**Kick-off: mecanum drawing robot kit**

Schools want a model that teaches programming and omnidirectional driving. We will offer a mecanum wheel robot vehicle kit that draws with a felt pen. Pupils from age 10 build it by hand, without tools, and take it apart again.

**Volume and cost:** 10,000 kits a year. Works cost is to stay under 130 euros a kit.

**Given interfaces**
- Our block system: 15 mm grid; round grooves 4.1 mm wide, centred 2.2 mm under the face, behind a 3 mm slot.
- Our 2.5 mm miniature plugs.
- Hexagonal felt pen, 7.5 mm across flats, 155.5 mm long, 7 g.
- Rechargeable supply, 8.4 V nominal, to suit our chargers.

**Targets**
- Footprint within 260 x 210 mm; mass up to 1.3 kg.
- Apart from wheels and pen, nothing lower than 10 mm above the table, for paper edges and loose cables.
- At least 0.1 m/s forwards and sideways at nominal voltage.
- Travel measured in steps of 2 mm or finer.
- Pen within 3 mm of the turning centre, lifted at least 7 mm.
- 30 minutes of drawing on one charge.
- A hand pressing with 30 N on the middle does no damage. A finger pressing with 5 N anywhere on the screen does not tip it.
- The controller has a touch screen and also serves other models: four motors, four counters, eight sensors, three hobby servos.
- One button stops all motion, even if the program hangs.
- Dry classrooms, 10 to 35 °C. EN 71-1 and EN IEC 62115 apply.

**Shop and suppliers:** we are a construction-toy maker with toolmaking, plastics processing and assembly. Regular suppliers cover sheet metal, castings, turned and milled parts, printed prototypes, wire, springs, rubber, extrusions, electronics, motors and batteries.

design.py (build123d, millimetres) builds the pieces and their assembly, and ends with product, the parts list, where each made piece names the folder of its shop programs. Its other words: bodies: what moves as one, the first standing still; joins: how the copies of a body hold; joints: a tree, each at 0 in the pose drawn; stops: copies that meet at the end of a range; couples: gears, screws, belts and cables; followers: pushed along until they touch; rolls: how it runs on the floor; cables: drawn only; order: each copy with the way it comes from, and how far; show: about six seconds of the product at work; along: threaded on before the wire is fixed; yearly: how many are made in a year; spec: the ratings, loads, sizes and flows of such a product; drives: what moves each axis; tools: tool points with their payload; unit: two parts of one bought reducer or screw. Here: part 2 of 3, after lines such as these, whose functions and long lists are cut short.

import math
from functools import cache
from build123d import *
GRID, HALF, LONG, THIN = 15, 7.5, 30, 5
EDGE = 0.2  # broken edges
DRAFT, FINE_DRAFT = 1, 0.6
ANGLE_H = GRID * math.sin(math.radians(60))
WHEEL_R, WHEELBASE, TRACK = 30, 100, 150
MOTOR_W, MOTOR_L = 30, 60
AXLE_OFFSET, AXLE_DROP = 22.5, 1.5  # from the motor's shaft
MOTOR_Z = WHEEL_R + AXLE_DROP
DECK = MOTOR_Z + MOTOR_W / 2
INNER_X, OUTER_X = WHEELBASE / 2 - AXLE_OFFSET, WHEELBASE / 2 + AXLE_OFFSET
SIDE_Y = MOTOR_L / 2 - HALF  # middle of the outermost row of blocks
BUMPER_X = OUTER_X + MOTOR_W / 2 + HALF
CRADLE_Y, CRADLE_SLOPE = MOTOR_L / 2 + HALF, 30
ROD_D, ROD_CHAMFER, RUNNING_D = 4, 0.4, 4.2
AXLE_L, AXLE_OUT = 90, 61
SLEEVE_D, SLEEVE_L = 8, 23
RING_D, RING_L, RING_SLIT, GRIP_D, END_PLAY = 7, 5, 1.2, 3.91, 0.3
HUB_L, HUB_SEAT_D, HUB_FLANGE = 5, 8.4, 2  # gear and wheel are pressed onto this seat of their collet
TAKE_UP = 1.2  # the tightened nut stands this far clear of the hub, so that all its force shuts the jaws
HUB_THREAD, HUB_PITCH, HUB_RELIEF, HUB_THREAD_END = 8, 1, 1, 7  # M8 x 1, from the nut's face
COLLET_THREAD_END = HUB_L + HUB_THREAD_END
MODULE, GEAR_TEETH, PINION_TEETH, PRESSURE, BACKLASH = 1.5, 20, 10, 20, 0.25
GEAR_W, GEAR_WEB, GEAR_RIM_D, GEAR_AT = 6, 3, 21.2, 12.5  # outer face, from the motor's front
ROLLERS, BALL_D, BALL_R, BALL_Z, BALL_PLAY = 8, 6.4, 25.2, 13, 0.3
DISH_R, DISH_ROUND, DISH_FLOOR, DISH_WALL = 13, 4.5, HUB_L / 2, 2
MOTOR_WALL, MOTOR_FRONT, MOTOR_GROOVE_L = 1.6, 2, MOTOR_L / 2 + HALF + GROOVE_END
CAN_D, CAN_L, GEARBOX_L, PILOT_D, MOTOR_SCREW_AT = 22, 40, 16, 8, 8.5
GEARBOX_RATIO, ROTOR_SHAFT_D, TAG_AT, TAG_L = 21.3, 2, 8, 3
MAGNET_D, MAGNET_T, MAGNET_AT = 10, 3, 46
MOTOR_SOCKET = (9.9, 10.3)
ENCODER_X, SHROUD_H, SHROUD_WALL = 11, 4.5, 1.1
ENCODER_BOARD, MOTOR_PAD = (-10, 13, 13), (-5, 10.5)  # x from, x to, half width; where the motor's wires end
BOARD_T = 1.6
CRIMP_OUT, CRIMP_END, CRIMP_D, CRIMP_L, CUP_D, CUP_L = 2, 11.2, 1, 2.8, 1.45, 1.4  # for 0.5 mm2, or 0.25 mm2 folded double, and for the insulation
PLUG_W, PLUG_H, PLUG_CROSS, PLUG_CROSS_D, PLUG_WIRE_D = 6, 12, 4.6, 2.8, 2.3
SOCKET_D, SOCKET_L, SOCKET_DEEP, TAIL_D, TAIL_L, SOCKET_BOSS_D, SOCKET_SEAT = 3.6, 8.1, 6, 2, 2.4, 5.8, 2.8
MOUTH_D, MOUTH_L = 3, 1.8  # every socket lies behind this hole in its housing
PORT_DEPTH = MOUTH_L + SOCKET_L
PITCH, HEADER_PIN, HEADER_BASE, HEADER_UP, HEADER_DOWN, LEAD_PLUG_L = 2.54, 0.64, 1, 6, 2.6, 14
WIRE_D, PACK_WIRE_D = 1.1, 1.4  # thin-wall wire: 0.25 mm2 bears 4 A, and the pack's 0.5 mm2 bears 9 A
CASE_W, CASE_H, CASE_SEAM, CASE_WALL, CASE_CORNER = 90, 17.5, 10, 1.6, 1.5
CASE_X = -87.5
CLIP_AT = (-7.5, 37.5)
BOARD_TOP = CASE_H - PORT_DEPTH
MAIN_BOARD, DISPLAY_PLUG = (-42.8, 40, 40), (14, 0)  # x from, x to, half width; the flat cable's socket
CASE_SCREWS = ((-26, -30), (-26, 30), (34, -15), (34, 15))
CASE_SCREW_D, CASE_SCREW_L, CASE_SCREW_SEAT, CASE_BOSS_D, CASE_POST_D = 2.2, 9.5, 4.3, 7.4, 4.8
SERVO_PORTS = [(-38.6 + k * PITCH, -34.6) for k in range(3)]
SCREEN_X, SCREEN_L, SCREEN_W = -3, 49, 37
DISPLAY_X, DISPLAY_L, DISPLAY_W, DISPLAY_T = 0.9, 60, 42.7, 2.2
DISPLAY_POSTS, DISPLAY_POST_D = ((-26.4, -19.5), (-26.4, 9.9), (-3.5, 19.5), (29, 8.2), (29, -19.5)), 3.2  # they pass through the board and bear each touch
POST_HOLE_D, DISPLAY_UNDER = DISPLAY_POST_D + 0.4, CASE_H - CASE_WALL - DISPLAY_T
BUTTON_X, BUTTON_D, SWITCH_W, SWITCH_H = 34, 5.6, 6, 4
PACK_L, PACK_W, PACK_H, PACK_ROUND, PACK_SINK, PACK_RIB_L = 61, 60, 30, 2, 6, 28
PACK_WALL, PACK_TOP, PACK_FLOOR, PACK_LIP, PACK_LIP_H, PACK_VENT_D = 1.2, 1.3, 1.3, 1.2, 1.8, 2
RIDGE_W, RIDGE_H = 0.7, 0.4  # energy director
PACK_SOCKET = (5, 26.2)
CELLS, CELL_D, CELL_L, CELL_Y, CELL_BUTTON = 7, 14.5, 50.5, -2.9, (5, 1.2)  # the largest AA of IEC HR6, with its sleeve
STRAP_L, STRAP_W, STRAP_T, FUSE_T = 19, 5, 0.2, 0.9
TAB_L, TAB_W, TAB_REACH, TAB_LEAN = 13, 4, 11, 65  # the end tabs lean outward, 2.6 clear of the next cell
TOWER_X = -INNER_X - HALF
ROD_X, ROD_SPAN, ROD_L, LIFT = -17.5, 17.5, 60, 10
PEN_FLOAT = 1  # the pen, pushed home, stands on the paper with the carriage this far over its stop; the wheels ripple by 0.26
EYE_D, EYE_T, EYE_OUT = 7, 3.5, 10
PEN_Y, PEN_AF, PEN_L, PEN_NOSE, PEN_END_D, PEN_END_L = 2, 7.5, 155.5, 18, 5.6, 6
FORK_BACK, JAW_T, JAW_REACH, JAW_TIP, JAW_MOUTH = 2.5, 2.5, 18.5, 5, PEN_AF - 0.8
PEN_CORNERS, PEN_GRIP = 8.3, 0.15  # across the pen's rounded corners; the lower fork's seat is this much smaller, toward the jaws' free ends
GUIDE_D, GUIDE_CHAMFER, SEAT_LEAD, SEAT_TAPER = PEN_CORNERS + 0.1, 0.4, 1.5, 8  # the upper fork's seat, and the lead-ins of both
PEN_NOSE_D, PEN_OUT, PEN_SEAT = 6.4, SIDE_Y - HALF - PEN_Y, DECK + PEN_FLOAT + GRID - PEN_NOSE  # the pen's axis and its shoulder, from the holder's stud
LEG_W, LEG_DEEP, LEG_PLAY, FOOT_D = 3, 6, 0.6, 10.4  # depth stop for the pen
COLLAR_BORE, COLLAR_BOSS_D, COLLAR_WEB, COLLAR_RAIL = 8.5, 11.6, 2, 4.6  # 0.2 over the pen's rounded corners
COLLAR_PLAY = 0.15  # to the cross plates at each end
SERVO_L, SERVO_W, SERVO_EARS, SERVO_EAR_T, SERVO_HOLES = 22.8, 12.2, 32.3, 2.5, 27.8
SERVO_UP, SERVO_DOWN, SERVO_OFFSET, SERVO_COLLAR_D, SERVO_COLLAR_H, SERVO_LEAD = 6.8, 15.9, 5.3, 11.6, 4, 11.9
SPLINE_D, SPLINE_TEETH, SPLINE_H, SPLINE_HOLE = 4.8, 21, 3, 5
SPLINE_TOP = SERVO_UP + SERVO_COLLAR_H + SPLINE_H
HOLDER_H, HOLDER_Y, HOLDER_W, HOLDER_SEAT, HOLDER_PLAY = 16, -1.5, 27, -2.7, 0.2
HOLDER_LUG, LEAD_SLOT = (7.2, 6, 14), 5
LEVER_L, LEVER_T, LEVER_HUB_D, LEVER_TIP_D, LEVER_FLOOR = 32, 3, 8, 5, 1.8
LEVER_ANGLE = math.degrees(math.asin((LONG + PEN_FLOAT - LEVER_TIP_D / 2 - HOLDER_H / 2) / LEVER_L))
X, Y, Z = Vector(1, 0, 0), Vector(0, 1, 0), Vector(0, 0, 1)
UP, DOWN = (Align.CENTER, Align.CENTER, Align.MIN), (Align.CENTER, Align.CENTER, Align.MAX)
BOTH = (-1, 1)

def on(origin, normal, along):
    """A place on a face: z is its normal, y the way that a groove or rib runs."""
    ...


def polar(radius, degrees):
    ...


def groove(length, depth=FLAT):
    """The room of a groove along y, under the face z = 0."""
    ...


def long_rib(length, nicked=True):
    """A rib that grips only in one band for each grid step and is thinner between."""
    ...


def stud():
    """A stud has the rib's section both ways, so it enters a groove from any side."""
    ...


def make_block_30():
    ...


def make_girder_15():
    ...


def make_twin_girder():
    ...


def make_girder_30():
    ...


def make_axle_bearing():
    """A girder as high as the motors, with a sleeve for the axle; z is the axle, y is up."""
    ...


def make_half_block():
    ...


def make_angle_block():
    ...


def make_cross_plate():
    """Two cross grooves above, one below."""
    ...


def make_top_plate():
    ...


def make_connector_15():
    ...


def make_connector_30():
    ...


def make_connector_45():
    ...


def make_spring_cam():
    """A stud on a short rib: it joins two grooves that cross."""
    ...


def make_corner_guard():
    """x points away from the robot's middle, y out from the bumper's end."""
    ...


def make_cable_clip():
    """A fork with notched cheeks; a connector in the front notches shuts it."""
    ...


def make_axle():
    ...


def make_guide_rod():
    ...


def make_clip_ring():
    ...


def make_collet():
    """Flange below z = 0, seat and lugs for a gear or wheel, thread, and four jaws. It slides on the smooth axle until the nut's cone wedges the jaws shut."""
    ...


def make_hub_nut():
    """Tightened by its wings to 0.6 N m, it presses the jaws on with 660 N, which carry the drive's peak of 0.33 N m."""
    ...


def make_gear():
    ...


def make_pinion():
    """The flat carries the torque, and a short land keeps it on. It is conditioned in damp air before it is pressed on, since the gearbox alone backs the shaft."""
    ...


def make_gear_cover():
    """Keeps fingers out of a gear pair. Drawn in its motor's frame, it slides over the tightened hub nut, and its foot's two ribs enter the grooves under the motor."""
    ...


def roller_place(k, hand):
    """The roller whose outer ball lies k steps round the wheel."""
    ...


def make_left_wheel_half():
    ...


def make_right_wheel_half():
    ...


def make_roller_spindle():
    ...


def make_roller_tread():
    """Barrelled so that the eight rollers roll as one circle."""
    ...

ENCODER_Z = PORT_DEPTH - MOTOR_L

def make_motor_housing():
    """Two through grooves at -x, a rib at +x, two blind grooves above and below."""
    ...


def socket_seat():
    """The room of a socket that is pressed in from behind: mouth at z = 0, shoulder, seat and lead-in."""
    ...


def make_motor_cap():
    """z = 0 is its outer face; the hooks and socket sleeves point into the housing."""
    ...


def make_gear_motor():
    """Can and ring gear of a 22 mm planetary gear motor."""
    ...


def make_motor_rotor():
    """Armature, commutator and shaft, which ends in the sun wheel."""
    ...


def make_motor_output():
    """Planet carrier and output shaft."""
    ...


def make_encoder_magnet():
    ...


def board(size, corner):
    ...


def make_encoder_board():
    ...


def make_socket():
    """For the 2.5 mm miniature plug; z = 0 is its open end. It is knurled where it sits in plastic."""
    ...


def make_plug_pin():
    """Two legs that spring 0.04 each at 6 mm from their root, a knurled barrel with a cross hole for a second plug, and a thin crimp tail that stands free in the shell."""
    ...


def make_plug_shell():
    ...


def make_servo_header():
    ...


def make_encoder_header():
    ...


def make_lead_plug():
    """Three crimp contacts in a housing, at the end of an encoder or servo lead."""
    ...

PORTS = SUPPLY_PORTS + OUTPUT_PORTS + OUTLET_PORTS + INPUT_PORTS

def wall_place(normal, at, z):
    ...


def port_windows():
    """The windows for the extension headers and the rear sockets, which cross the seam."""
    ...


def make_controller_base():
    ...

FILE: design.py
def make_controller_cover():
    ceiling = CASE_H - CASE_WALL
    with BuildPart() as cover:
        with BuildSketch(Plane.XY.offset(CASE_SEAM)):
            RectangleRounded(CASE_W, CASE_W, CASE_CORNER)
        extrude(amount=CASE_H - CASE_SEAM, taper=DRAFT)
        fillet(cover.edges().group_by(Axis.Z)[-1], 0.8)
        with BuildSketch(Plane.XY.offset(CASE_SEAM)):
            Rectangle(CASE_W - 2 * CASE_WALL, CASE_W - 2 * CASE_WALL)
        extrude(amount=ceiling - CASE_SEAM, taper=DRAFT, mode=Mode.SUBTRACT)
        with BuildSketch(Plane.XY.offset(ceiling)):
            with Locations(*CASE_SCREWS):
                Circle(CASE_POST_D / 2)
        extrude(amount=BOARD_TOP - ceiling, taper=DRAFT)
        with BuildSketch(Plane.XY.offset(BOARD_TOP)):
            with Locations(*CASE_SCREWS):
                Circle(0.42 * CASE_SCREW_D)
        extrude(amount=ceiling - BOARD_TOP - 0.4, taper=FINE_DRAFT, mode=Mode.SUBTRACT)
        inside = CASE_W / 2 - CASE_WALL - 0.7
        for out, end in ((inside, CASE_SEAM - 1.4), (inside + 0.6, CASE_SEAM)):  # ribs that end in tabs, which centre it on the base
            with BuildSketch(Plane.XY.offset(ceiling)):
                with Locations((0, -out), (0, out), *[(s * out, t * LONG) for s in BOTH for t in BOTH]):
                    Rectangle(1.4, 1.4)
            extrude(amount=end - ceiling, taper=FINE_DRAFT)
        with BuildSketch(Plane.XY.offset(CASE_H)):
            with Locations(*PORTS):
                Circle(MOUTH_D / 2)
            with Locations((BUTTON_X, 0)):
                Circle(BUTTON_D / 2 + 0.35)
            with Locations((SCREEN_X, 0)):
                Rectangle(SCREEN_L + 0.2, SCREEN_W + 0.2)
            with Locations(SERVO_PORTS[1]):
                Rectangle(3 * PITCH + 0.5, 3 * PITCH + 0.5)
        extrude(amount=-CASE_WALL, mode=Mode.SUBTRACT)
        add(port_windows(), mode=Mode.SUBTRACT)
    return cover.part


def make_main_board():
    with BuildPart() as pcb:
        extrude(board(MAIN_BOARD, 2), amount=BOARD_T)
        with Locations(*PORTS):
            Hole(TAIL_D / 2 + 0.1)
        with Locations(*CASE_SCREWS):
            Hole(CASE_SCREW_D / 2 + 0.1)
        with Locations(*DISPLAY_POSTS):
            Hole(POST_HOLE_D / 2)
        with Locations(*[(x, y + k * PITCH) for x, y in SERVO_PORTS for k in (-1, 0, 1)]):
            Hole(0.5)
    return pcb.part


def make_display():
    """z = 0 is the face that is taped under the cover; its back lies on the posts of the base."""
    with BuildPart() as display:
        with Locations((DISPLAY_X, 0)):
            Box(DISPLAY_L, DISPLAY_W, DISPLAY_T, align=DOWN)
        with Locations((SCREEN_X, 0)):
            Box(SCREEN_L, SCREEN_W, CASE_WALL, align=UP)
    return display.part


def make_power_button():
    with BuildPart() as button:
        Cylinder(BUTTON_D / 2, PORT_DEPTH + 0.5, align=UP)
        fillet(button.edges().group_by(Axis.Z)[-1], 0.8)
        Box(SWITCH_W, SWITCH_W, SWITCH_H, align=UP)
    return button.part


def tapping_screw(d, length):
    with BuildPart() as screw:
        Cylinder(0.95 * d, 0.83 * d, align=UP)
        fillet(screw.edges().group_by(Axis.Z)[-1], 0.33 * d)
        Cylinder(d / 2, length - 0.8 * d, align=DOWN)
        with Locations((0, 0, -length)):
            Cone(0.2, d / 2, 0.8 * d, align=UP)
        with Locations((0, 0, 0.83 * d)):
            with PolarLocations(0, 2, angular_range=180):
                Box(d, 0.22 * d, 0.45 * d, align=DOWN, mode=Mode.SUBTRACT)
    return screw.part


def make_case_screw():
    return tapping_screw(CASE_SCREW_D, CASE_SCREW_L)


def make_servo_screw():
    return tapping_screw(2, 8)


def make_lever_screw():
    """ISO 7045 M2 x 6."""
    with BuildPart() as screw:
        Cylinder(2, 1.6, align=UP)
        fillet(screw.edges().group_by(Axis.Z)[-1], 0.8)
        Cylinder(1, 6, align=DOWN)
        with Locations((0, 0, 1.6)):
            with PolarLocations(0, 2, angular_range=180):
                Box(2, 0.45, 0.9, align=DOWN, mode=Mode.SUBTRACT)
    return screw.part


def make_motor_screw():
    """ISO 10642 M2 x 5, with a locking patch."""
    with BuildPart() as screw:
        Cone(1, 2.24, 1.24, align=DOWN)
        Cylinder(1, 5, align=DOWN)
        with BuildSketch():
            RegularPolygon(0.65, 6, major_radius=False)
        extrude(amount=-0.9, mode=Mode.SUBTRACT)
    return screw.part


# Battery


def pack_outline(inset):
    with BuildSketch() as outline:
        RectangleRounded(PACK_L - 2 * inset, PACK_W - 2 * inset, max(PACK_ROUND - inset, 0.3))
    return outline.sketch


def make_battery_case():
    """Open below; its flat rim is welded to the floor."""
    with BuildPart() as case:
        extrude(Pos(0, 0, PACK_FLOOR) * pack_outline(0), amount=PACK_H - PACK_FLOOR, taper=FINE_DRAFT)
        fillet(case.edges().group_by(Axis.Z)[-1], PACK_ROUND - 0.5)
        extrude(Pos(0, 0, PACK_FLOOR) * pack_outline(PACK_WALL), amount=PACK_H - PACK_FLOOR - PACK_TOP, taper=FINE_DRAFT, mode=Mode.SUBTRACT)
        with BuildSketch(Plane.XY.offset(PACK_H - PACK_TOP)):
            with Locations(*[(s * PACK_SOCKET[0], PACK_SOCKET[1] + 0.2) for s in BOTH]):
                Rectangle(SOCKET_BOSS_D, SOCKET_BOSS_D + 0.2)
        extrude(amount=PACK_TOP - PORT_DEPTH, taper=FINE_DRAFT)
        with Locations(*[on((s * PACK_SOCKET[0], PACK_SOCKET[1], PACK_H), -Z, Y) for s in BOTH]):
            add(socket_seat(), mode=Mode.SUBTRACT)
        with Locations((0, PACK_SOCKET[1], PACK_H)):
            Box(2.6, 3, 0.6, align=DOWN, mode=Mode.SUBTRACT)  # key for the charger's plug
        with Locations(*[on((0, s * PACK_W / 2, (PACK_FLOOR + PACK_RIB_L) / 2), Y * s, Z) for s in BOTH]):
            add(long_rib(PACK_RIB_L - PACK_FLOOR))
    return case.part


def make_battery_floor():
    """A lip locates it in the case, and a ridge runs all round under the case's rim. It is drawn standing on that ridge, which the welding horn melts flat."""
    top, middle = Pos(0, 0, PACK_FLOOR), PACK_WALL / 2
    with BuildPart() as floor:
        extrude(pack_outline(0), amount=PACK_FLOOR)
        extrude(top * pack_outline(middle - RIDGE_W / 2), amount=RIDGE_H, taper=35)
        extrude(top * pack_outline(middle + RIDGE_W / 2), amount=RIDGE_H, taper=-35, mode=Mode.SUBTRACT)
        with BuildSketch(Plane.XY.offset(PACK_FLOOR)):
            add(pack_outline(PACK_WALL + 0.1))
            add(pack_outline(PACK_WALL + 0.1 + PACK_LIP), mode=Mode.SUBTRACT)
            Rectangle(PACK_L - 6, PACK_W, align=(Align.CENTER, Align.MAX), mode=Mode.SUBTRACT)  # the cells reach this wall
        extrude(amount=PACK_LIP_H)
        with BuildSketch(Plane.XY.offset(PACK_FLOOR)):
            with Locations((0, CELL_Y + CELL_L / 2 - CELL_BUTTON[1] + EDGE)):
                Rectangle(PACK_L - 8, 1.1, align=(Align.CENTER, Align.MIN))
        extrude(amount=2.8, taper=DRAFT)  # end stop for the cells
        with Locations((0, PACK_SOCKET[1])):
            Hole(PACK_VENT_D / 2)  # lets gas out if a cell vents
    return floor.part


def make_cell():
    with BuildPart() as cell:
        with Locations((0, 0, -CELL_L / 2)):
            Cylinder(CELL_D / 2, CELL_L - CELL_BUTTON[1], align=UP)
            chamfer(cell.edges().filter_by(GeomType.CIRCLE), 0.4)
            Cylinder(CELL_BUTTON[0] / 2, CELL_L, align=UP)
    return cell.part


def make_cell_strap():
    with BuildPart() as strap:
        with BuildSketch():
            RectangleRounded(STRAP_L, STRAP_W, 1)
        extrude(amount=STRAP_T)
    return strap.part


def make_cell_tab():
    with BuildPart() as tab:
        with BuildSketch():
            RectangleRounded(TAB_L, TAB_W, 1)
        extrude(amount=STRAP_T)
    return tab.part


def make_battery_fuse():
    """It is the link between the last two cells, in place of a strap."""
    with BuildPart() as fuse:
        Box(STRAP_L, STRAP_W - 1, STRAP_T, align=UP)
        Box(STRAP_L / 2, STRAP_W, FUSE_T, align=UP)
    return fuse.part


# Pen lift


def make_rod_bearing():
    """A plate with a stud behind it and two eyes for each guide rod; the rods run along y."""
    with BuildPart() as bearing:
        Box(GRID, GRID, THIN, align=UP)
        with Locations((-HALF, 0, THIN / 2 + 0.3), (HALF, 0, THIN / 2 + 0.3)):
            Box(2 * THIN, GRID - 2 * EYE_T, THIN - 2.4, mode=Mode.SUBTRACT)  # core pockets
        for s in BOTH:
            with BuildSketch(Plane.XZ.offset(s * HALF)):
                with Locations((-ROD_SPAN / 2, EYE_OUT), (ROD_SPAN / 2, EYE_OUT)):
                    Circle(EYE_D / 2)
                Polygon((-HALF, THIN), (HALF, THIN), (ROD_SPAN / 2, EYE_OUT), (-ROD_SPAN / 2, EYE_OUT), align=None)
                with Locations((0, EYE_OUT + 1)):
                    Circle(THIN, mode=Mode.SUBTRACT)
                with Locations((-ROD_SPAN / 2, EYE_OUT), (ROD_SPAN / 2, EYE_OUT)):
                    Circle(RUNNING_D / 2, mode=Mode.SUBTRACT)
            extrude(amount=-s * EYE_T)
        with Locations(on((0, 0, 0), -Z, Y)):
            add(stud())
    return bearing.part


def make_pen_holder():
    """Two forks on a plate, of which the upper guides the pen and the lower springs on its corners, and a leg with a foot on which its shoulder stops; the pen runs along y."""
    with BuildPart() as holder:
        Box(GRID, LONG, FORK_BACK, align=UP)
        for s, seat_d, seat_at in ((-1, GUIDE_D, PEN_OUT), (1, PEN_CORNERS - PEN_GRIP, PEN_OUT - PEN_GRIP / 2)):
            with BuildSketch(Plane.XZ.offset(s * GRID)):
                with BuildLine():
                    Polyline((-HALF, FORK_BACK), (-HALF, 0), (HALF, 0), (HALF, FORK_BACK))
                    for t in BOTH:
                        TangentArc((t * HALF, FORK_BACK), (t * JAW_TIP, JAW_REACH), tangent=(0, 1))
                    Line((-JAW_TIP, JAW_REACH), (JAW_TIP, JAW_REACH))
                make_face()
                with Locations((0, seat_at)):
                    Circle(seat_d / 2, mode=Mode.SUBTRACT)
                    Rectangle(JAW_MOUTH, GRID, align=(Align.CENTER, Align.MIN), mode=Mode.SUBTRACT)
            extrude(amount=-s * JAW_T)
        for top, mouth, depth, taper in ((GRID, GUIDE_D + 2 * GUIDE_CHAMFER, GUIDE_CHAMFER, 45), (JAW_T - GRID, GUIDE_D, SEAT_LEAD, SEAT_TAPER)):
            with BuildSketch(Plane.XZ.offset(-top)):
                with Locations((0, PEN_OUT)):
                    Circle(mouth / 2)
            extrude(amount=depth, taper=taper, mode=Mode.SUBTRACT)  # lead-in
        with Locations((0, -GRID, LEG_PLAY)):
            Box(LEG_W, PEN_SEAT - GRID, LEG_DEEP, align=(Align.CENTER, Align.MAX, Align.MIN))
        with BuildSketch(Plane.XZ.offset(PEN_SEAT)):
            Polygon((-LEG_W / 2, LEG_PLAY), (LEG_W / 2, LEG_PLAY), (FOOT_D / 2 - EDGE, PEN_OUT), (EDGE - FOOT_D / 2, PEN_OUT), align=None)
            with Locations((0, PEN_OUT)):
                Circle(FOOT_D / 2)
                Circle(PEN_NOSE_D / 2 + 0.15, mode=Mode.SUBTRACT)
        extrude(amount=JAW_T)
        with Locations(on((0, 0, 0), -Z, Y)):
            add(stud())
    return holder.part


def make_pen_collar():
    """Slides onto the ribs of the two inner motors and guides the pen 40 below the carriage's eyes, so that neither the tip's drag nor the lever cocks them."""
    width, length = 2 * INNER_X - MOTOR_W, 2 * (SIDE_Y - HALF - COLLAR_PLAY)
    with BuildPart() as collar:
        Box(width, length, HALF)
        chamfer(collar.edges(), EDGE)
        with BuildSketch(Plane.XY.offset(HALF / 2)):
            Rectangle(width - 2 * COLLAR_RAIL, 2 * length)
        extrude(amount=COLLAR_WEB - HALF, taper=DRAFT, mode=Mode.SUBTRACT)
        with BuildSketch(Plane.XY.offset(COLLAR_WEB - HALF / 2)):
            with Locations((0, PEN_Y)):
                Circle(COLLAR_BOSS_D / 2)
        extrude(amount=HALF / 2 - COLLAR_WEB, taper=DRAFT)
        with Locations((0, PEN_Y, 0)):
            CounterSinkHole(COLLAR_BORE / 2, COLLAR_BORE / 2 + 0.6, HALF, 50)
        with Locations((0, length / 2, 0)):
            Box(LEG_W + 2 * LEG_PLAY, 2 * (LEG_DEEP + 2 * LEG_PLAY), HALF, mode=Mode.SUBTRACT)  # way for the holder's leg
        with Locations(*[on(X * s * width / 2, X * s, Y) for s in BOTH]):
            add(groove(length), mode=Mode.SUBTRACT)
    return collar.part


def make_pen():
    """Hexagonal fibre pen, its tip at z = 0."""
    with BuildPart() as pen:
        with BuildSketch(Plane.XY.offset(PEN_NOSE)):
            RegularPolygon(PEN_AF / 2, 6, major_radius=False, rotation=30)
        extrude(amount=PEN_L - PEN_END_L - PEN_NOSE - 1)
        fillet(pen.edges().filter_by(Axis.Z), 1.2)
        with BuildSketch(Plane.XZ):
            Polygon((0, 0), (0.4, 0), (1, 3.5), (1.6, 3.5), (PEN_NOSE_D / 2, 10), (PEN_NOSE_D / 2, PEN_NOSE), (0, PEN_NOSE), align=None)
        revolve(axis=Axis.Z)
        with Locations((0, 0, PEN_L - PEN_END_L - 1)):
            Hole(PEN_END_D / 2, PEN_END_L)
    return pen.part


def make_pen_end():
    with BuildPart() as end:
        Cylinder(PEN_END_D / 2, 2 * PEN_END_L + 1, align=DOWN)
        fillet(end.edges().group_by(Axis.Z)[-1], 0.8)
        with Locations((0, 0, -PEN_END_L)):
            Cylinder(PEN_AF / 2 + 0.2, 1, align=DOWN)
    return end.part


def make_servo():
    """Micro servo, 9 g; its long end lies at -x."""
    with BuildPart() as case:
        with Locations((-SERVO_OFFSET, 0, -SERVO_DOWN)):
            Box(SERVO_L, SERVO_W, SERVO_UP + SERVO_DOWN, align=UP)
        fillet(case.edges().filter_by(Axis.Z), 0.6)
        with BuildSketch():
            with Locations((-SERVO_OFFSET, 0)):
                RectangleRounded(SERVO_EARS, SERVO_W, 1)
                with GridLocations(SERVO_HOLES, 0, 2, 1):
                    Circle(1.1, mode=Mode.SUBTRACT)
                with GridLocations(SERVO_EARS, 0, 2, 1):
                    Rectangle(SERVO_EARS - SERVO_HOLES, 1.2, mode=Mode.SUBTRACT)  # each ear is slit to its hole
        extrude(amount=SERVO_EAR_T)
        with BuildSketch(Plane.XY.offset(SERVO_UP)):
            Circle(SERVO_COLLAR_D / 2)
            with Locations((-6.6, 0)):
                Circle(2.8)
        extrude(amount=SERVO_COLLAR_H)
        with Locations((0, 0, SERVO_UP + SERVO_COLLAR_H)):
            Hole(SPLINE_D / 2 + 0.05, THIN)
    return case.part


def spline(less=0):
    """The servo's 4.8 mm output spline of 21 teeth."""
    with BuildSketch() as section:
        Polygon(*[polar((SPLINE_D - less) / 2 - 0.25 * (k % 2), 180 * k / SPLINE_TEETH) for k in range(2 * SPLINE_TEETH)], align=None)
    return section.sketch


def make_servo_output():
    with BuildPart() as output:
        extrude(spline(), amount=SPLINE_H, dir=-Z)
        with Locations((0, 0, -SPLINE_H)):
            Cylinder(SPLINE_D / 2, THIN - 0.1, align=DOWN)
        Hole(1, SPLINE_HOLE)  # M2
    return output.part


def make_servo_lever():
    """z = 0 is the end of the spline."""
    with BuildPart() as lever:
        with BuildSketch(Plane.XY.offset(LEVER_FLOOR)):
            Circle(LEVER_HUB_D / 2)
            with Locations((LEVER_L, 0)):
                Circle(LEVER_TIP_D / 2)
            Polygon((0, -LEVER_HUB_D / 2 + 0.5), (LEVER_L, -LEVER_TIP_D / 2 + 0.2), (LEVER_L, LEVER_TIP_D / 2 - 0.2), (0, LEVER_HUB_D / 2 - 0.5), align=None)
        extrude(amount=-LEVER_T)
        Cylinder(LEVER_HUB_D / 2, SPLINE_H - 0.5, align=DOWN)
        extrude(spline(0.04), amount=SPLINE_H, dir=-Z, mode=Mode.SUBTRACT)
        Hole(1.1)
    return lever.part


def make_servo_holder():
    """Stands on the motor's top, z = 0; the servo slides in from -x between the two cheeks, which take its torque, and one screw keeps it there."""
    room = (SERVO_L + 2 * HOLDER_PLAY, SERVO_W + 2 * HOLDER_PLAY)
    with BuildPart() as holder:
        with Locations((0, HOLDER_Y)):
            Box(MOTOR_W, HOLDER_W, HOLDER_H, align=UP)
        chamfer(holder.edges(), EDGE)
        with BuildSketch(Plane.YZ.offset(HOLDER_SEAT)) as lugs:
            with Locations((HOLDER_Y, 0)):
                Rectangle(HOLDER_W + 2 * HOLDER_LUG[1], HOLDER_LUG[2], align=(Align.CENTER, Align.MIN))
            chamfer(lugs.vertices(), 1.5)
        extrude(amount=HOLDER_LUG[0])
        with Locations((HOLDER_SEAT, HOLDER_Y, HOLDER_H / 2)):
            Box(MOTOR_W, MOTOR_L, room[1], align=(Align.MAX, Align.CENTER, Align.CENTER), mode=Mode.SUBTRACT)
            Box(SERVO_DOWN + HOLDER_PLAY, *room, align=(Align.MIN, Align.CENTER, Align.CENTER), mode=Mode.SUBTRACT)
            with Locations((0, -SERVO_HOLES / 2)):
                Cylinder(0.8, 2 * HOLDER_LUG[0] - 1.6, rotation=(0, 90, 0), mode=Mode.SUBTRACT)
            Box(SERVO_LEAD + LEAD_SLOT / 2, MOTOR_W, LEAD_SLOT, align=(Align.MIN, Align.MIN, Align.CENTER), mode=Mode.SUBTRACT)  # slot for the lead, open to the mouth
            with Locations(*[(HOLDER_LUG[0], s * (HOLDER_W / 2 + HOLDER_LUG[1]), -1) for s in BOTH]):
                Box(2 * HOLDER_LUG[0] - 4, 2 * HOLDER_LUG[1] - 5, HOLDER_LUG[2] - 5, mode=Mode.SUBTRACT)  # core pockets
        length = MOTOR_GROOVE_L - GRID - EDGE
        with Locations(*[on((s * HALF, length / 2 - GRID + EDGE, 0), -Z, Y) for s in BOTH]):
            add(long_rib(length))
    return holder.part


# Where everything stands


def girder_place(foot, axis, wall, other):
    """A girder from foot along axis, with its two walls facing these ways."""
    return Plane(foot, x_dir=wall if wall.cross(other).dot(axis) > 0 else other, z_dir=axis).location


def way(place, direction=Z):
    """One of a place's own directions, in the robot's frame."""
    return (place * Pos(direction)).position - place.position


def point(place, *at):
    return (place * Pos(*at)).position


FLIP = Rot(180, 0, 0)
ENDS = (Location(), Rot(0, 0, 180))  # front, rear

CORNERS = ("rear right", "rear left", "front right", "front left")
MOTORS = [Plane((x, side * MOTOR_L / 2, MOTOR_Z), x_dir=X * side, z_dir=Y * side).location for x, side in ((-OUTER_X, -1), (-INNER_X, 1), (INNER_X, -1), (OUTER_X, 1))]
HANDS = (-1, 1, 1, -1)  # the rollers make an X from above
MESH = math.degrees(math.atan2(AXLE_DROP, -AXLE_OFFSET))
SHAFTS = [motor * Rot(0, 0, MESH) for motor in MOTORS]
AXLES = [motor * Pos(-AXLE_OFFSET, AXLE_DROP, 0) for motor in MOTORS]
GEARS = [axle * Pos(0, 0, GEAR_AT) * Rot(0, 0, MESH + 180 / GEAR_TEETH) for axle in AXLES]
WHEELS = [axle * Pos(0, 0, (TRACK - MOTOR_L) / 2) for axle in AXLES]
ROLLER_PLACES = [wheel * roller_place(k, hand) for wheel, hand in zip(WHEELS, HANDS) for k in range(ROLLERS)]

BUMPER_END = LONG + GRID
BUMPER_BLOCKS = [end * Plane((BUMPER_X, y, MOTOR_Z), x_dir=across, z_dir=Y).location for end in ENDS for y, across in ((-BUMPER_END, Z), (-GRID, X), (GRID, X))]
TOWER_BLOCKS = [Plane((TOWER_X, y, DECK + z), x_dir=Y, z_dir=-Z).location for y, z in ((-HALF, LONG), (SIDE_Y, LONG), (SIDE_Y, 2 * LONG))]
TWIN_GIRDERS = [
    *[end * girder_place((BUMPER_X, -BUMPER_END, MOTOR_Z), -Y, Z, X) for end in ENDS],
    *[girder_place((-HALF, s * SIDE_Y, MOTOR_Z + t * HALF), X, Y * s, Z * t) for s in BOTH for t in BOTH],
    girder_place((TOWER_X, 0, DECK + LONG - HALF), Y, Z, X),
    girder_place((HALF - OUTER_X, -HALF, DECK), Z, -Y, X),
]
SHORT_GIRDERS = [*[end * girder_place((BUMPER_X, BUMPER_END, MOTOR_Z), Y, Z, X) for end in ENDS], girder_place((HALF - OUTER_X, -HALF, DECK + GRID), Z, -Y, X)]
CRADLE = Pos(BUMPER_X - HALF / 2, 0, DECK + ANGLE_H / 2) * Rot(0, CRADLE_SLOPE, 0)  # x down the slope, from the angle blocks' rear faces
LONG_GIRDERS = [*[CRADLE * girder_place((0, s * CRADLE_Y, 0), -X, Z, Y * s) for s in BOTH], *[girder_place((-BUMPER_X, s * SIDE_Y, DECK), Z, Y * s, X) for s in BOTH]]
HALF_BLOCKS = [
    *[Pos(BUMPER_X, s * CRADLE_Y, DECK - HALF / 2) for s in BOTH],
    *[CRADLE * on((-LONG - HALF / 2, s * CRADLE_Y, 0), X, Z) for s in BOTH],
    *[Pos(-BUMPER_X, s * SIDE_Y, DECK - HALF / 2) for s in BOTH],
]
CARRIAGE_Z = DECK + PEN_FLOAT
CROSS_PLATES = [
    *[on((t * (HALF + THIN), s * SIDE_Y, MOTOR_Z), X * -t, Y) for t in BOTH for s in BOTH],
    on((TOWER_X + HALF + THIN, SIDE_Y, DECK + LONG), -X, Y),
    Pos(0, SIDE_Y, CARRIAGE_Z + LONG),
]
GUARDS = [end * Pos(BUMPER_X, s * (BUMPER_END + GRID), MOTOR_Z) * Rot(90 - 90 * s, 0, 0) for end in ENDS for s in BOTH]
ROD_BEARINGS = [on((ROD_X - s * EYE_OUT, SIDE_Y, DECK + z), X * s, Z) for s, z in ((1, HALF), (1, ROD_L - HALF), (-1, PEN_FLOAT + GRID + HALF))]
RODS = [Pos(ROD_X, SIDE_Y + s * ROD_SPAN / 2, DECK) for s in BOTH]

HOLDER = Pos(INNER_X, 0, DECK)
SERVO = HOLDER * Plane((HOLDER_SEAT, HOLDER_Y + SERVO_OFFSET, HOLDER_H / 2), x_dir=Y, z_dir=-X).location
LEVER = SERVO * Pos(0, 0, SPLINE_TOP) * Rot(0, 0, -LEVER_ANGLE)

CONTROLLER = Pos(CASE_X, 0, DECK + LONG)
CLIPS = [CONTROLLER * wall_place(Y * s, x, HALF) for s in BOTH for x in CLIP_AT]
BATTERY = CRADLE * Pos(-LONG - HALF / 2, 0, -PACK_SINK)
CELL_RISE = CELL_D * math.sin(math.radians(60))
CELL_AT = [Vector((CELLS // 2 - k) * CELL_D / 2, CELL_Y, PACK_FLOOR - RIDGE_H + CELL_D / 2 + k % 2 * CELL_RISE) for k in range(CELLS)]  # plus to +y, then to -y, in turn


def strap_place(a, b, side):
    """Flat on the cells' ends at that side, from a to b."""
    return BATTERY * Plane((a + b) / 2 + Y * side * CELL_L / 2, x_dir=b - a, z_dir=Y * side).location

*STRAPS, FUSE = [strap_place(a, b, 1 if k % 2 else -1) for k, (a, b) in enumerate(zip(CELL_AT, CELL_AT[1:]))]
TAB_OUT, TAB_UP = polar(1, TAB_LEAN)
TAB_WAYS = [(CELL_AT[0], Vector(TAB_OUT, 0, TAB_UP), 1), (CELL_AT[-1], Vector(-TAB_OUT, 0, TAB_UP), -1)]  # plus, minus
TABS = [strap_place(at + out * (TAB_REACH - TAB_L), at + out * TAB_REACH, side) for at, out, side in TAB_WAYS]

SOCKETS = [
    *[CONTROLLER * Pos(x, y, CASE_H) for x, y in PORTS],
    *[motor * Pos(MOTOR_SOCKET[0], s * MOTOR_SOCKET[1], -MOTOR_L) * FLIP for motor in MOTORS for s in (1, -1)],  # plus below, minus above
    *[BATTERY * Pos(s * PACK_SOCKET[0], PACK_SOCKET[1], PACK_H) * Rot(0, 0, 90) for s in (1, -1)],
]
# Sockets by their numbers
SUPPLY, MOTOR_OUT, COUNTER_GROUND, MOTOR_BACK, COUNTER_IN, OUTLET = (1, 2), range(3, 7), range(7, 11), range(11, 15), range(15, 19), (19, 20)
MOTOR_PLUS, MOTOR_MINUS, PACK_POLE = range(37, 45, 2), range(38, 45, 2), (45, 46)
RED_SOCKETS = [SUPPLY[0], *MOTOR_OUT, *COUNTER_IN, *MOTOR_PLUS, PACK_POLE[0], *OUTLET]
GREEN_SOCKETS = [SUPPLY[1], *MOTOR_BACK, *COUNTER_GROUND, *MOTOR_MINUS, PACK_POLE[1]]
PLUG_IN = {k: SOCKETS[k - 1] * Rot(0, 0, -90 * (k == OUTLET[1])) for k in RED_SOCKETS + GREEN_SOCKETS}
STACKED = [PLUG_IN[k] * on((PLUG_W / 2, 0, PLUG_CROSS), X, Z) for k in OUTLET]  # a second plug in each outlet plug's cross hole
RED_PLUGS, GREEN_PLUGS = [PLUG_IN[k] for k in RED_SOCKETS] + STACKED, [PLUG_IN[k] for k in GREEN_SOCKETS]
ENCODER_PLUGS = [motor * Pos(ENCODER_X, 0, -MOTOR_L) * FLIP for motor in MOTORS]
SERVO_PLUG = CONTROLLER * Pos(*SERVO_PORTS[0], BOARD_TOP + HEADER_BASE)

# Wiring. A run is given by its corners as (x, y, height above the deck); each corner is rounded as widely as its legs allow.
IN_PLUG = 3  # straight length inside a plug


def wire(colour, corners, d=WIRE_D):
    legs = [b - a for a, b in zip(corners, corners[1:])]
    room = [leg.length - IN_PLUG if k in (0, len(legs) - 1) else leg.length / 2 for k, leg in enumerate(legs)]
    stops = [(corners[0], legs[0])]
    for k, corner in enumerate(corners[1:-1]):
        reach = min(room[k], room[k + 1])
        stops += [(corner - legs[k].normalized() * reach, legs[k]), (corner + legs[k + 1].normalized() * reach, legs[k + 1])]
    stops.append((corners[-1], legs[-1]))
    stops = [stop for stop, after in zip(stops, stops[1:]) if (stop[0] - after[0]).length > 0.8] + stops[-1:]
    return {"d": d, "finish": f"{colour} plastic", "through": [["frame", [round(v, 2) for v in at], [round(v, 3) for v in leg.normalized()]] for at, leg in stops]}


def run(*corners, lane=0, across=(1, 0, 0)):
    return [Vector(x, y, DECK + z) + Vector(across) * lane * (WIRE_D + 0.2) for x, y, z in corners]


def plug_tail(place, free):
    return [point(place, 0, 0, CRIMP_END - CUP_L), point(place, 0, 0, PLUG_H + free)]


def lead_tail(place, pole, free):
    return [point(place, 0, pole * PITCH, LEAD_PLUG_L - 2), point(place, 0, pole * PITCH, LEAD_PLUG_L + free)]


TO_REAR_LEFT = [(-80, 53, 20), (-80, -49, 23), (-68, -52, 37.5), (-30, -52, 37.5), (-15, -49, 18)]  # under the controller and through a clip
TO_FRONT_LEFT = [(-32, 52, 37), (5, 46, 30), (36, 46, 12), (61, 34, 5), (63, -37, 5)]  # through a clip and under the battery
# For each motor: its output and counter, the height of the arch over the plugs, the run of the two power wires, and the way that they lie side by side
POWER_RUNS = [
    (3, 15, [(-113, 48, 74.5), (-114, 50, 30), (-90, 50, 18)], (0, 1, 0)),
    (2, 4, [(-105, 49, 63), (-107, 50, 21), *TO_REAR_LEFT], (0.6, 0.5, 0.6)),
    (0, 8, [(-77, 48, 68), (-68, 51.5, 40), (-40, 51.5, 40.5), (-11, 48, 54), (12, 45, 30)], (0, 0.7, 0.7)),
    (1, 6, [(-109, 49, 65.5), (-112, 52, 37), *TO_FRONT_LEFT], (0.6, 0.5, 0.6)),
]
COUNTER_ARCHES = ((11.5, 7), (6.5, 5), (8, 6.5), (18, 13.5))  # for each counter: ground and signal
# For each encoder: where its two wires come down beside the controller, and their run
COUNTER_RUNS = [
    (-70, [(-76, 53, 30)]),
    (-73, TO_REAR_LEFT),
    (-67, [(-66, 54, 39), (-31, 54, 39), (-8, 50, 26), (12, 50, 8)]),
    (-76, [(-72, 52, 37), *TO_FRONT_LEFT]),
]


def motor_wire(k, colour, socket, middle, arch, tail):
    loop = [Vector(OUTER_X + 1, tail[1].Y, (tail[1].Z + MOTOR_Z + THIN) / 2)] if k == 3 else []  # round the front gear
    return wire(colour, plug_tail(PLUG_IN[socket], arch) + middle + loop + tail[::-1])


def motor_wires(k):
    """Both power wires and the encoder's ground and signal for one motor; output and counter have the same number."""
    port, arch, corners, across = POWER_RUNS[k]
    yield motor_wire(k, "red", MOTOR_OUT[port], run(*corners, lane=-2, across=across), arch, plug_tail(PLUG_IN[MOTOR_PLUS[k]], 4.5))
    yield motor_wire(k, "green", MOTOR_BACK[port], run(*corners, lane=-1, across=across), arch, plug_tail(PLUG_IN[MOTOR_MINUS[k]], 5))
    x, corners = COUNTER_RUNS[k]
    for lane, (colour, socket, arch) in enumerate(zip(("green", "black"), (COUNTER_GROUND[port], COUNTER_IN[port]), COUNTER_ARCHES[port])):
        middle = run((x, 50, LONG + CASE_H + PLUG_H + arch), *corners, lane=lane, across=(0.6, 0.5, 0.6))
        yield motor_wire(k, colour, socket, middle, arch, lead_tail(ENCODER_PLUGS[k], 2 * lane - 1, 5.5 - lane))


def encoder_supply(k, head, *corners):
    return wire("red", head + run(*corners) + lead_tail(ENCODER_PLUGS[k], 0, 6)[::-1])


def battery_wire(colour, pole):
    middle = run((-125, 48, 62), (-122, 54.5, 35), (-30, 54.5, 35), (29, 49, 44), ((74, 36, 71), (74, 43, 68))[pole], lane=pole - 0.5, across=(0, 1, 0))
    return wire(colour, plug_tail(PLUG_IN[SUPPLY[pole]], 4.5) + middle + plug_tail(PLUG_IN[PACK_POLE[pole]], (12, 11)[pole])[::-1], PACK_WIRE_D)


def servo_wire(colour, pole):
    lead = [point(SERVO, x, pole * WIRE_D, -SERVO_LEAD) for x in (SERVO_L / 2 - SERVO_OFFSET, SERVO_L)]
    side = run((-121, -49, 55), (-113, -52, 35.4), (-40, -52, 35.4), (-10, -46, 27), (17, -32, 23), (24, -8, 25), (30, 22, 22), lane=pole, across=(0.3, -0.85, 0.2))
    return wire(colour, lead_tail(SERVO_PLUG, pole, 6) + side + lead[::-1])


def inner_wire(colour, place, *corners, d=0.8):
    return wire(colour, [point(place, *corner) for corner in corners], d)


def motor_lead(colour, motor, side):
    """57 long; the slack lies as a hairpin between two groove walls of the housing, away from the magnet."""
    back, lane = -MOTOR_FRONT - CAN_L, side * (CAN_D / 2 + 1.2)
    hairpin = [(2.6, lane, back - 2), (2.6, lane, back + 20), (-2.6, lane, back + 20), (-2.6, lane, back - 2)]
    return inner_wire(colour, motor, (0, side * TAG_AT, back - TAG_L), *hairpin, (MOTOR_PAD[0], side * MOTOR_PAD[1], ENCODER_Z + BOARD_T))


def pack_lead(colour, cell, out, side):
    """From an end tab to its socket, with a loop of 55 in the free end of the case, so that it is soldered with the cells outside."""
    x, y, z = cell + out * (TAB_REACH - 1.5) + Y * (side * CELL_L / 2 + (STRAP_T if side > 0 else 0))
    socket, bay = side * PACK_SOCKET[0], PACK_SOCKET[1]
    loop = [(x, bay, z), (x, bay, PACK_H - 3), (side * 16, bay, PACK_H - 3), (side * 16, bay, 4), (socket, bay, 4)]
    return inner_wire(colour, BATTERY, (x, y, z), *loop, (socket, bay, PACK_H - PORT_DEPTH - TAIL_L), d=PACK_WIRE_D)


def display_cable():
    """75 long, folded once under the display, so that the cover can stand beside the base."""
    start, fold, turn = DISPLAY_X + DISPLAY_L / 2, -4, DISPLAY_PLUG[0] + 11
    corners = [(start, DISPLAY_UNDER - 0.2), (fold, DISPLAY_UNDER - 0.4), (fold, BOARD_TOP + 3.5), (turn, BOARD_TOP + 3.5), (turn, BOARD_TOP + 0.8), (DISPLAY_PLUG[0], BOARD_TOP + 0.3)]
    return inner_wire("orange", CONTROLLER, *[(x, DISPLAY_PLUG[1], z) for x, z in corners], d=0.3)


# Rails: the pack gives 8.4 V (3 A in use, 5.5 A at every peak together, 6.4 A for a moment if a model's three servos stall too) through its resettable fuse, which holds 4.2 A and trips at 7.6 A, and over two 9 A leads.
#   In the controller follow a 6.3 A fuse, a MOSFET that blocks swapped plugs, and the main switch. The processor reads the pack, warns at 7.4 V and switches off at 7 V.
#   8.4 V, 4 x 1 A: two dual H-bridges, one bridge and one red and green pair for each motor (0.51 A rated); a shorted bridge brakes.
#   8.4 V, 0.5 A, fused apart: the two outlets, one red wire to each encoder; its green ground and black signal go to the counter that has its motor's number.
#   5 V, 4 A: step-down converter, for the processor module, the USB socket (0.5 A fuse) and, through a MOSFET and a 2.5 A fuse, the three servo headers (0.7 A each at stall).
#   3.3 V, 0.3 A: regulator, for the display on its flat cable, the stop latch and the pull-ups.
#   The blue button latches the main switch on. Pressed again, it latches the bridges and the servo off; held for 3 s, it opens the main switch. Neither needs the processor.
#   The button's lamp takes 5 mA from the switched 8.4 V.
WIRES = [
    *[w for k in range(4) for w in motor_wires(k)],
    encoder_supply(0, plug_tail(PLUG_IN[OUTLET[0]], 5), (-43, -27, 63), (-36, -40, 40), (-36, -49, 35.5), (-63, -49, 38), (-76, -49, 25), (-76, 49, 25), (-83, 50, 5)),
    encoder_supply(1, plug_tail(STACKED[0], 4.5), (-34, -30, 42), (-31, -42, 24), (-19, -49, 3)),
    encoder_supply(2, plug_tail(PLUG_IN[OUTLET[1]], 6), (-62, 48, 65), (-63, 51, 41), (-33, 51, 41), (-9, 50, 27), (14, 51, 8)),
    encoder_supply(3, plug_tail(STACKED[1], 5), (-44.5, 1.3, 51), (-44.5, 11, 51), (-44.5, 46, 51), (-25, 46, 34), (34, 43, 11), (57, 30, 3), (60, -36, 3), (71, -48, -9)),
    battery_wire("red", 0),
    battery_wire("green", 1),
    *[servo_wire(colour, pole) for colour, pole in (("brown", -1), ("red", 0), ("#f4b81c", 1))],
    *[motor_lead(colour, motor, s) for motor in MOTORS for colour, s in (("red", 1), ("black", -1))],
    pack_lead("red", *TAB_WAYS[0]),
    pack_lead("black", *TAB_WAYS[1]),
    display_cable(),
]

if __name__ == "__main__":
    block, twin_girder, girder_15, girder_30, axle_bearing = make_block_30(), make_twin_girder(), make_girder_15(), make_girder_30(), make_axle_bearing()
    half_block, angle_block, cross_plate, guard, clip, cam = make_half_block(), make_angle_block(), make_cross_plate(), make_corner_guard(), make_cable_clip(), make_spring_cam()
    connector_15, connector_30, connector_45 = make_connector_15(), make_connector_30(), make_connector_45()
    axle, ring, gear, pinion, nut, collet = make_axle(), make_clip_ring(), make_gear(), make_pinion(), make_hub_nut(), make_collet()
    left_half, right_half, spindle, tread = make_left_wheel_half(), make_right_wheel_half(), make_roller_spindle(), make_roller_tread()
    housing, cap, gear_motor, rotor, output, magnet = make_motor_housing(), make_motor_cap(), make_gear_motor(), make_motor_rotor(), make_motor_output(), make_encoder_magnet()
    encoder_board, encoder_header, servo_header, lead_plug = make_encoder_board(), make_encoder_header(), make_servo_header(), make_lead_plug()
    socket, pin, shell, cell, strap, tab = make_socket(), make_plug_pin(), make_plug_shell(), make_cell(), make_cell_strap(), make_cell_tab()
    rod_bearing, guide_rod, motor_screw, case_screw, gear_cover = make_rod_bearing(), make_guide_rod(), make_motor_screw(), make_case_screw(), make_gear_cover()
    assembly = Compound(children=[
        *[place * housing for place in MOTORS],  # Motor housing
        *[place * Pos(0, 0, -MOTOR_L) * cap for place in MOTORS],  # Motor cap
        *[place * gear_motor for place in MOTORS],  # Gear motor
        *[place * rotor for place in MOTORS],  # Motor rotor
        *[place * output for place in SHAFTS],  # Motor output
        *[place * Pos(s * MOTOR_SCREW_AT, 0, 0) * motor_screw for place in MOTORS for s in BOTH],  # Motor screw
        *[place * Pos(0, 0, -MAGNET_AT) * magnet for place in MOTORS],  # Encoder magnet
        *[place * Pos(0, 0, ENCODER_Z) * encoder_board for place in MOTORS],  # Encoder board
        *[place * Pos(ENCODER_X, 0, ENCODER_Z) * FLIP * encoder_header for place in MOTORS],  # Encoder header
        *[place * Pos(0, 0, GEAR_AT) * pinion for place in SHAFTS],  # Pinion
        *[place * gear_cover for place in MOTORS],  # Gear cover
        *[place * Rot(0, 0, 180) * axle_bearing for place in AXLES],  # Axle bearing
        *[place * Pos(0, 0, AXLE_OUT - AXLE_L) * axle for place in AXLES],  # Axle
        *[place * Pos(0, 0, -SLEEVE_L - END_PLAY - RING_L) * ring for place in AXLES],  # Clip ring
        *[place * Pos(0, 0, ROD_L - EYE_T - RING_L) * Rot(0, 0, 180) * ring for place in RODS],  # Clip ring
        *[place * gear for place in GEARS],  # Gear
        *[place * Pos(0, 0, -HUB_L) * collet for place in GEARS],  # Gear collet
        *[place * Pos(0, 0, TAKE_UP) * nut for place in GEARS],  # Hub nut
        *[place * Pos(0, 0, DISH_FLOOR + TAKE_UP) * nut for place in WHEELS],  # Hub nut
        *[place * Pos(0, 0, -DISH_FLOOR) * collet for place in WHEELS],  # Wheel collet
        *[place * turn * left_half for place, hand in zip(WHEELS, HANDS) if hand < 0 for turn in (FLIP, Location())],  # Left wheel half
        *[place * turn * right_half for place, hand in zip(WHEELS, HANDS) if hand > 0 for turn in (FLIP, Location())],  # Right wheel half
        *[place * spindle for place in ROLLER_PLACES],  # Roller spindle
        *[place * tread for place in ROLLER_PLACES],  # Roller tread
        *[place * block for place in BUMPER_BLOCKS + TOWER_BLOCKS],  # Block 30
        Pos(0, SIDE_Y, CARRIAGE_Z) * block,  # Block 30
        *[place * twin_girder for place in TWIN_GIRDERS],  # Twin girder
        *[place * girder_15 for place in SHORT_GIRDERS],  # Girder 15
        *[place * girder_30 for place in LONG_GIRDERS],  # Girder 30
        *[place * half_block for place in HALF_BLOCKS],  # Half block
        *[Pos(BUMPER_X, s * CRADLE_Y, DECK) * angle_block for s in BOTH],  # Angle block
        *[place * cross_plate for place in CROSS_PLATES],  # Cross plate
        Pos(TOWER_X + HALF, SIDE_Y, DECK + 2 * LONG) * make_top_plate(),  # Top plate-1
        *[Pos(BUMPER_X, s * BUMPER_END / 2, DECK - HALF) * connector_45 for s in BOTH],  # Connector 45
        *[Pos(-BUMPER_X, s * GRID, DECK - HALF) * connector_30 for s in BOTH],  # Connector 30
        *[place * Pos(0, 0, GRID) * connector_15 for place in CLIPS],  # Connector 15
        Pos(INNER_X - HALF, -SIDE_Y, DECK) * connector_15,  # Connector 15
        *[Pos(-BUMPER_X, s * SIDE_Y, DECK) * cam for s in BOTH],  # Red spring cam
        *[on((TOWER_X + HALF, SIDE_Y, DECK + LONG + s * HALF), -X, Y) * cam for s in BOTH],  # Black spring cam
        *[place * guard for place in GUARDS],  # Corner guard
        *[place * clip for place in CLIPS],  # Cable clip
        *[place * rod_bearing for place in ROD_BEARINGS],  # Rod bearing
        *[place * guide_rod for place in RODS],  # Guide rod
        on((0, SIDE_Y - HALF, CARRIAGE_Z + GRID), -Y, Z) * make_pen_holder(),  # Pen holder-1
        Pos(0, 0, MOTOR_Z) * make_pen_collar(),  # Pen collar-1
        Pos(0, PEN_Y, 0) * make_pen(),  # Pen-1
        Pos(0, PEN_Y, PEN_L) * make_pen_end(),  # Pen end-1
        HOLDER * make_servo_holder(),  # Servo holder-1
        SERVO * make_servo(),  # Servo-1
        SERVO * Pos(-SERVO_HOLES / 2 - SERVO_OFFSET, 0, SERVO_EAR_T) * make_servo_screw(),  # Servo screw-1
        LEVER * make_servo_output(),  # Servo output-1
        LEVER * make_servo_lever(),  # Servo lever-1
        LEVER * Pos(0, 0, LEVER_FLOOR) * make_lever_screw(),  # Lever screw-1
        CONTROLLER * make_controller_base(),  # Controller base-1
        CONTROLLER * make_controller_cover(),  # Controller cover-1
        CONTROLLER * Pos(0, 0, BOARD_TOP - BOARD_T) * make_main_board(),  # Main board-1
        CONTROLLER * Pos(0, 0, CASE_H - CASE_WALL) * make_display(),  # Display-1
        CONTROLLER * Pos(BUTTON_X, 0, BOARD_TOP) * make_power_button(),  # Power button-1
        *[CONTROLLER * Pos(x, y, BOARD_TOP) * servo_header for x, y in SERVO_PORTS],  # Servo header
        *[CONTROLLER * Pos(x, y, CASE_SCREW_SEAT) * FLIP * case_screw for x, y in CASE_SCREWS],  # Case screw
        BATTERY * make_battery_case(),  # Battery case-1
        BATTERY * Pos(0, 0, -RIDGE_H) * make_battery_floor(),  # Battery floor-1
        *[BATTERY * on(at, Y * (-1) ** k, Z) * cell for k, at in enumerate(CELL_AT)],  # Cell
        *[place * strap for place in STRAPS],  # Cell strap
        *[place * tab for place in TABS],  # Cell tab
        FUSE * make_battery_fuse(),  # Battery fuse-1
        *[place * Pos(0, 0, -MOUTH_L) * socket for place in SOCKETS],  # Socket
        *[place * shell for place in RED_PLUGS],  # Red plug
        *[place * shell for place in GREEN_PLUGS],  # Green plug
        *[place * pin for place in RED_PLUGS + GREEN_PLUGS],  # Plug pin
        *[place * lead_plug for place in ENCODER_PLUGS],  # Encoder plug
        SERVO_PLUG * lead_plug,  # Servo plug-1
    ])

RED, GREEN, BLACK = "#c8261e plastic", "#2fae35 plastic", "#1d1e21 plastic"
GEAR_MOTOR = "planetary gear motor 22 mm, 9 V, 0.51 A, gearbox 21.3:1, 105 rpm, 90 mNm"
MICRO_SERVO = "hobby servo micro 9 g, 5 V, 0.7 A, 0.15 N m"
FIBRE_PEN = "hexagonal fibre pen, 7.5 across flats"


def made(name, material, finish, folder=None, **more):
    return {name: {"folder": folder or name.lower().replace(" ", "_"), "material": material, "finish": finish, **more}}


def bought(name, what, material, finish, grams, **more):
    return {name: {"bought": what, "material": material, "finish": finish, "grams": grams, **more}}


def thread(male, d, pitch, start, end):
    return {"male": male, "d": d, "pitch": pitch, "from": list(start), "to": list(end)}


def copies(piece, *numbers):
    return [f"{piece}-{k}" for k in numbers]


def join(how, first, *others):
    return [[first, other, how] for other in others]


def put(names, direction=None, travel=40):
    names = [names] if isinstance(names, str) else list(names)
    return {"put": names, "from": [round(v, 4) for v in direction], "travel": travel} if direction else {"put": names}


def aside(name, steps, direction=None, travel=40):
    """Built on the bench, then put in as one."""
    return [{"group": name, "steps": steps}, put("@" + name, direction, travel)]


def halves(k):
    """Inner and outer half of wheel k."""
    first = 1 if k <= 2 else 3
    return copies("Left wheel half" if HANDS[k - 1] < 0 else "Right wheel half", first, first + 1)


def rollers(k):
    return range((k - 1) * ROLLERS + 1, k * ROLLERS + 1)


def motor_joins(k):
    return [
        *join("snap", f"Motor cap-{k}", f"Motor housing-{k}"),
        *join("press", f"Motor cap-{k}", *copies("Socket", MOTOR_PLUS[k - 1], MOTOR_MINUS[k - 1])),
        *join("solder", f"Encoder board-{k}", f"Encoder header-{k}", *copies("Socket", MOTOR_PLUS[k - 1], MOTOR_MINUS[k - 1])),
        *join("press", f"Encoder plug-{k}", f"Encoder header-{k}"),  # spring contacts, pulled off by hand
        *join("press", f"Encoder magnet-{k}", f"Motor rotor-{k}"),
        *join("press", f"Pinion-{k}", f"Motor output-{k}"),
        *join("press", f"Gear cover-{k}", f"Motor housing-{k}"),
        *join("press", f"Axle bearing-{k}", *copies("Motor housing", *((1, 2) if k <= 2 else (3, 4)))),
        *join("clamp", f"Axle-{k}", f"Gear collet-{k}", f"Wheel collet-{k}"),
        *join("press", f"Gear collet-{k}", f"Gear-{k}"), *join("press", f"Wheel collet-{k}", *halves(k)),
        *join("press", f"Axle-{k}", f"Clip ring-{k}"),  # a slit ring, which grips by its own spring
        *join("press", *halves(k)),
    ]


def motor_steps(k, direction=None):
    out, poles = way(MOTORS[k - 1]), copies("Socket", MOTOR_PLUS[k - 1], MOTOR_MINUS[k - 1])
    drive = [put([f"Gear motor-{k}", f"Motor rotor-{k}", f"Motor output-{k}"]), put(f"Encoder magnet-{k}", -out, 10)]
    cap = [put(f"Encoder board-{k}"), put(poles, -out, 10), put(f"Encoder header-{k}", -out, 10), put(f"Motor cap-{k}", -out, 25)]
    steps = [put(f"Motor housing-{k}"), *aside(f"drive {k}", drive, -out, 65), put(copies("Motor screw", 2 * k - 1, 2 * k), out, 20), put(f"Pinion-{k}", out, 15),
             *aside(f"cap {k}", cap, -out, 20)]  # the motor's two wires reach 30 mm out of the housing, and are soldered to the board there
    return aside(f"motor {k}", steps, direction and out, 140)


def axle_steps(k):
    out = way(MOTORS[k - 1])
    steps = [put(f"Axle bearing-{k}"), put(f"Axle-{k}", out, 40), put(f"Clip ring-{k}", -out, 10)]
    return aside(f"axle {k}", steps, out, 80)


def wheel_steps(k):
    out, (inner, outer) = way(MOTORS[k - 1]), halves(k)
    gear = [put(f"Gear collet-{k}"), put(f"Gear-{k}", out, 20)]
    each = [{"group": f"roller {r}", "steps": [put(f"Roller spindle-{r}"), put(f"Roller tread-{r}", way(ROLLER_PLACES[r - 1]), 30)]} for r in rollers(k)]  # the tread is moulded on, not slid on
    wheel = [put(f"Wheel collet-{k}"), put(inner, out, 40), *each, put([f"@roller {r}" for r in rollers(k)], out, 35), put(outer, out, 25)]
    return [*aside(f"gear {k}", gear, out, 60), put(f"Hub nut-{k}", out, 50), put(f"Gear cover-{k}", out, 60), *aside(f"wheel {k}", wheel, out, 40), put(f"Hub nut-{k + 4}", out, 15)]


def bumper_steps(k):
    """Front (1) or rear (2)."""
    ahead, left = way(ENDS[k - 1], X), way(ENDS[k - 1], Y)
    first, second, third = copies("Block 30", 3 * k - 2, 3 * k - 1, 3 * k)
    strips = "Connector 45" if k == 1 else "Connector 30"
    return [
        *aside(f"bumper {k}", [put(first), put(second, ahead, 20), put(third, ahead, 20)], left, 140),
        put(f"{strips}-1", -Y, 100), put(f"{strips}-2", Y, 100),
        put(f"Twin girder-{k}", -Z, 20), put(f"Girder 15-{k}", way(SHORT_GIRDERS[k - 1], Y)), put(copies("Corner guard", 2 * k - 1, 2 * k), Z),
    ]


PLUGS = list(zip(copies("Red plug", *range(1, len(RED_PLUGS) + 1)) + copies("Green plug", *range(1, len(GREEN_PLUGS) + 1)), RED_PLUGS + GREEN_PLUGS))
PLUG_HOSTS = copies("Socket", *RED_SOCKETS) + copies("Plug pin", len(RED_SOCKETS) - 1, len(RED_SOCKETS)) + copies("Socket", *GREEN_SOCKETS)
PORT_SOCKETS = copies("Socket", *range(1, len(PORTS) + 1))
ALL_ROLLERS = range(1, len(ROLLER_PLACES) + 1)
DOWN_SLOPE, OFF_SLOPE = way(CRADLE, X), way(CRADLE, Z)
COLLET_THREAD = [thread(True, HUB_THREAD, HUB_PITCH, (0, 0, HUB_L + HUB_RELIEF), (0, 0, COLLET_THREAD_END))]

CONTROLLER_STEPS = [
    put("Controller base-1"),
    *aside("board", [put("Main board-1"), put(PORT_SOCKETS, Z, 10), *[put(name, Z, 20) for name in copies("Servo header", 1, 2, 3) + ["Power button-1"]]], Z, 20),
    *aside("cover", [put("Controller cover-1"), put("Display-1", -Z, 15)], Z, 20),  # the flat cable is latched first, with the cover standing in front of the base
    put(copies("Case screw", 1, 2, 3, 4), -Z, 20),
]
PACK_STEPS = [
    *[put(f"Cell-{k}", k > 1 and -DOWN_SLOPE) for k in range(1, CELLS + 1)],
    *[put(f"Cell strap-{k}", way(place), 5) for k, place in enumerate(STRAPS, 1)],
    put("Battery fuse-1", Y, 5), put("Cell tab-1", Y, 5), put("Cell tab-2", -Y, 5),
]
# Both leads are soldered to their sockets on the bench, and to the tabs while the cells lie in front of the case
BATTERY_STEPS = [put("Battery case-1"), put(copies("Socket", *PACK_POLE), -OFF_SLOPE, 35), *aside("cells", PACK_STEPS, -OFF_SLOPE), put("Battery floor-1", -OFF_SLOPE, 10)]
SERVO_STEPS = [
    put("Servo holder-1"), put(["Servo-1", "Servo output-1"], -X), put("Servo screw-1", -X, 25), put("Servo lever-1", -X, 10), put("Lever screw-1", -X, 10),
]
CARRIAGE_STEPS = [put("Block 30-10"), put("Rod bearing-3", Z, 20), put("Pen holder-1", Z, 65), put("Cross plate-6", Y, 20)]

product = {
    "name": "Mecanum drawing robot",
    "yearly": 10000,
    "pieces": {
        **made("Block 30", "PA6", BLACK), **made("Girder 15", "PA6", BLACK), **made("Twin girder", "PA6", BLACK), **made("Girder 30", "PA6", BLACK),
        **made("Axle bearing", "PA6", BLACK), **made("Half block", "ABS", RED), **made("Angle block", "ABS", RED),
        **made("Cross plate", "ABS", RED), **made("Top plate", "ABS", RED), **made("Corner guard", "ABS", GREEN), **made("Cable clip", "ABS", RED),
        **made("Connector 15", "ABS", RED), **made("Connector 30", "ABS", RED), **made("Connector 45", "ABS", RED),
        **made("Red spring cam", "ABS", RED, "spring_cam"), **made("Black spring cam", "ABS", BLACK, "spring_cam"),
        **made("Axle", "stainless steel 304", "stainless steel"), **made("Guide rod", "stainless steel 304", "stainless steel"), **made("Clip ring", "acetal (POM)", RED),
        **made("Gear", "acetal (POM)", BLACK), **made("Pinion", "PA6", BLACK), **made("Gear cover", "ABS", RED),
        # The nut's height leaves room for five turns of thread, which bear three times what fingers tighten.
        **made("Hub nut", "PA6", RED, threads=[thread(False, HUB_THREAD, HUB_PITCH, (0, 0, HUB_RELIEF), (0, 0, HUB_THREAD_END))]),
        **made("Gear collet", "PA6", RED, "collet", threads=COLLET_THREAD), **made("Wheel collet", "PA6", RED, "collet", threads=COLLET_THREAD),
        **made("Left wheel half", "ABS", GREEN), **made("Right wheel half", "ABS", GREEN),
        **made("Roller spindle", "PC", BLACK), **made("Roller tread", "TPE", "black rubber"),
        **made("Motor housing", "ABS", RED), **made("Motor cap", "ABS", RED), **made("Encoder board", "FR4", "green plastic"),
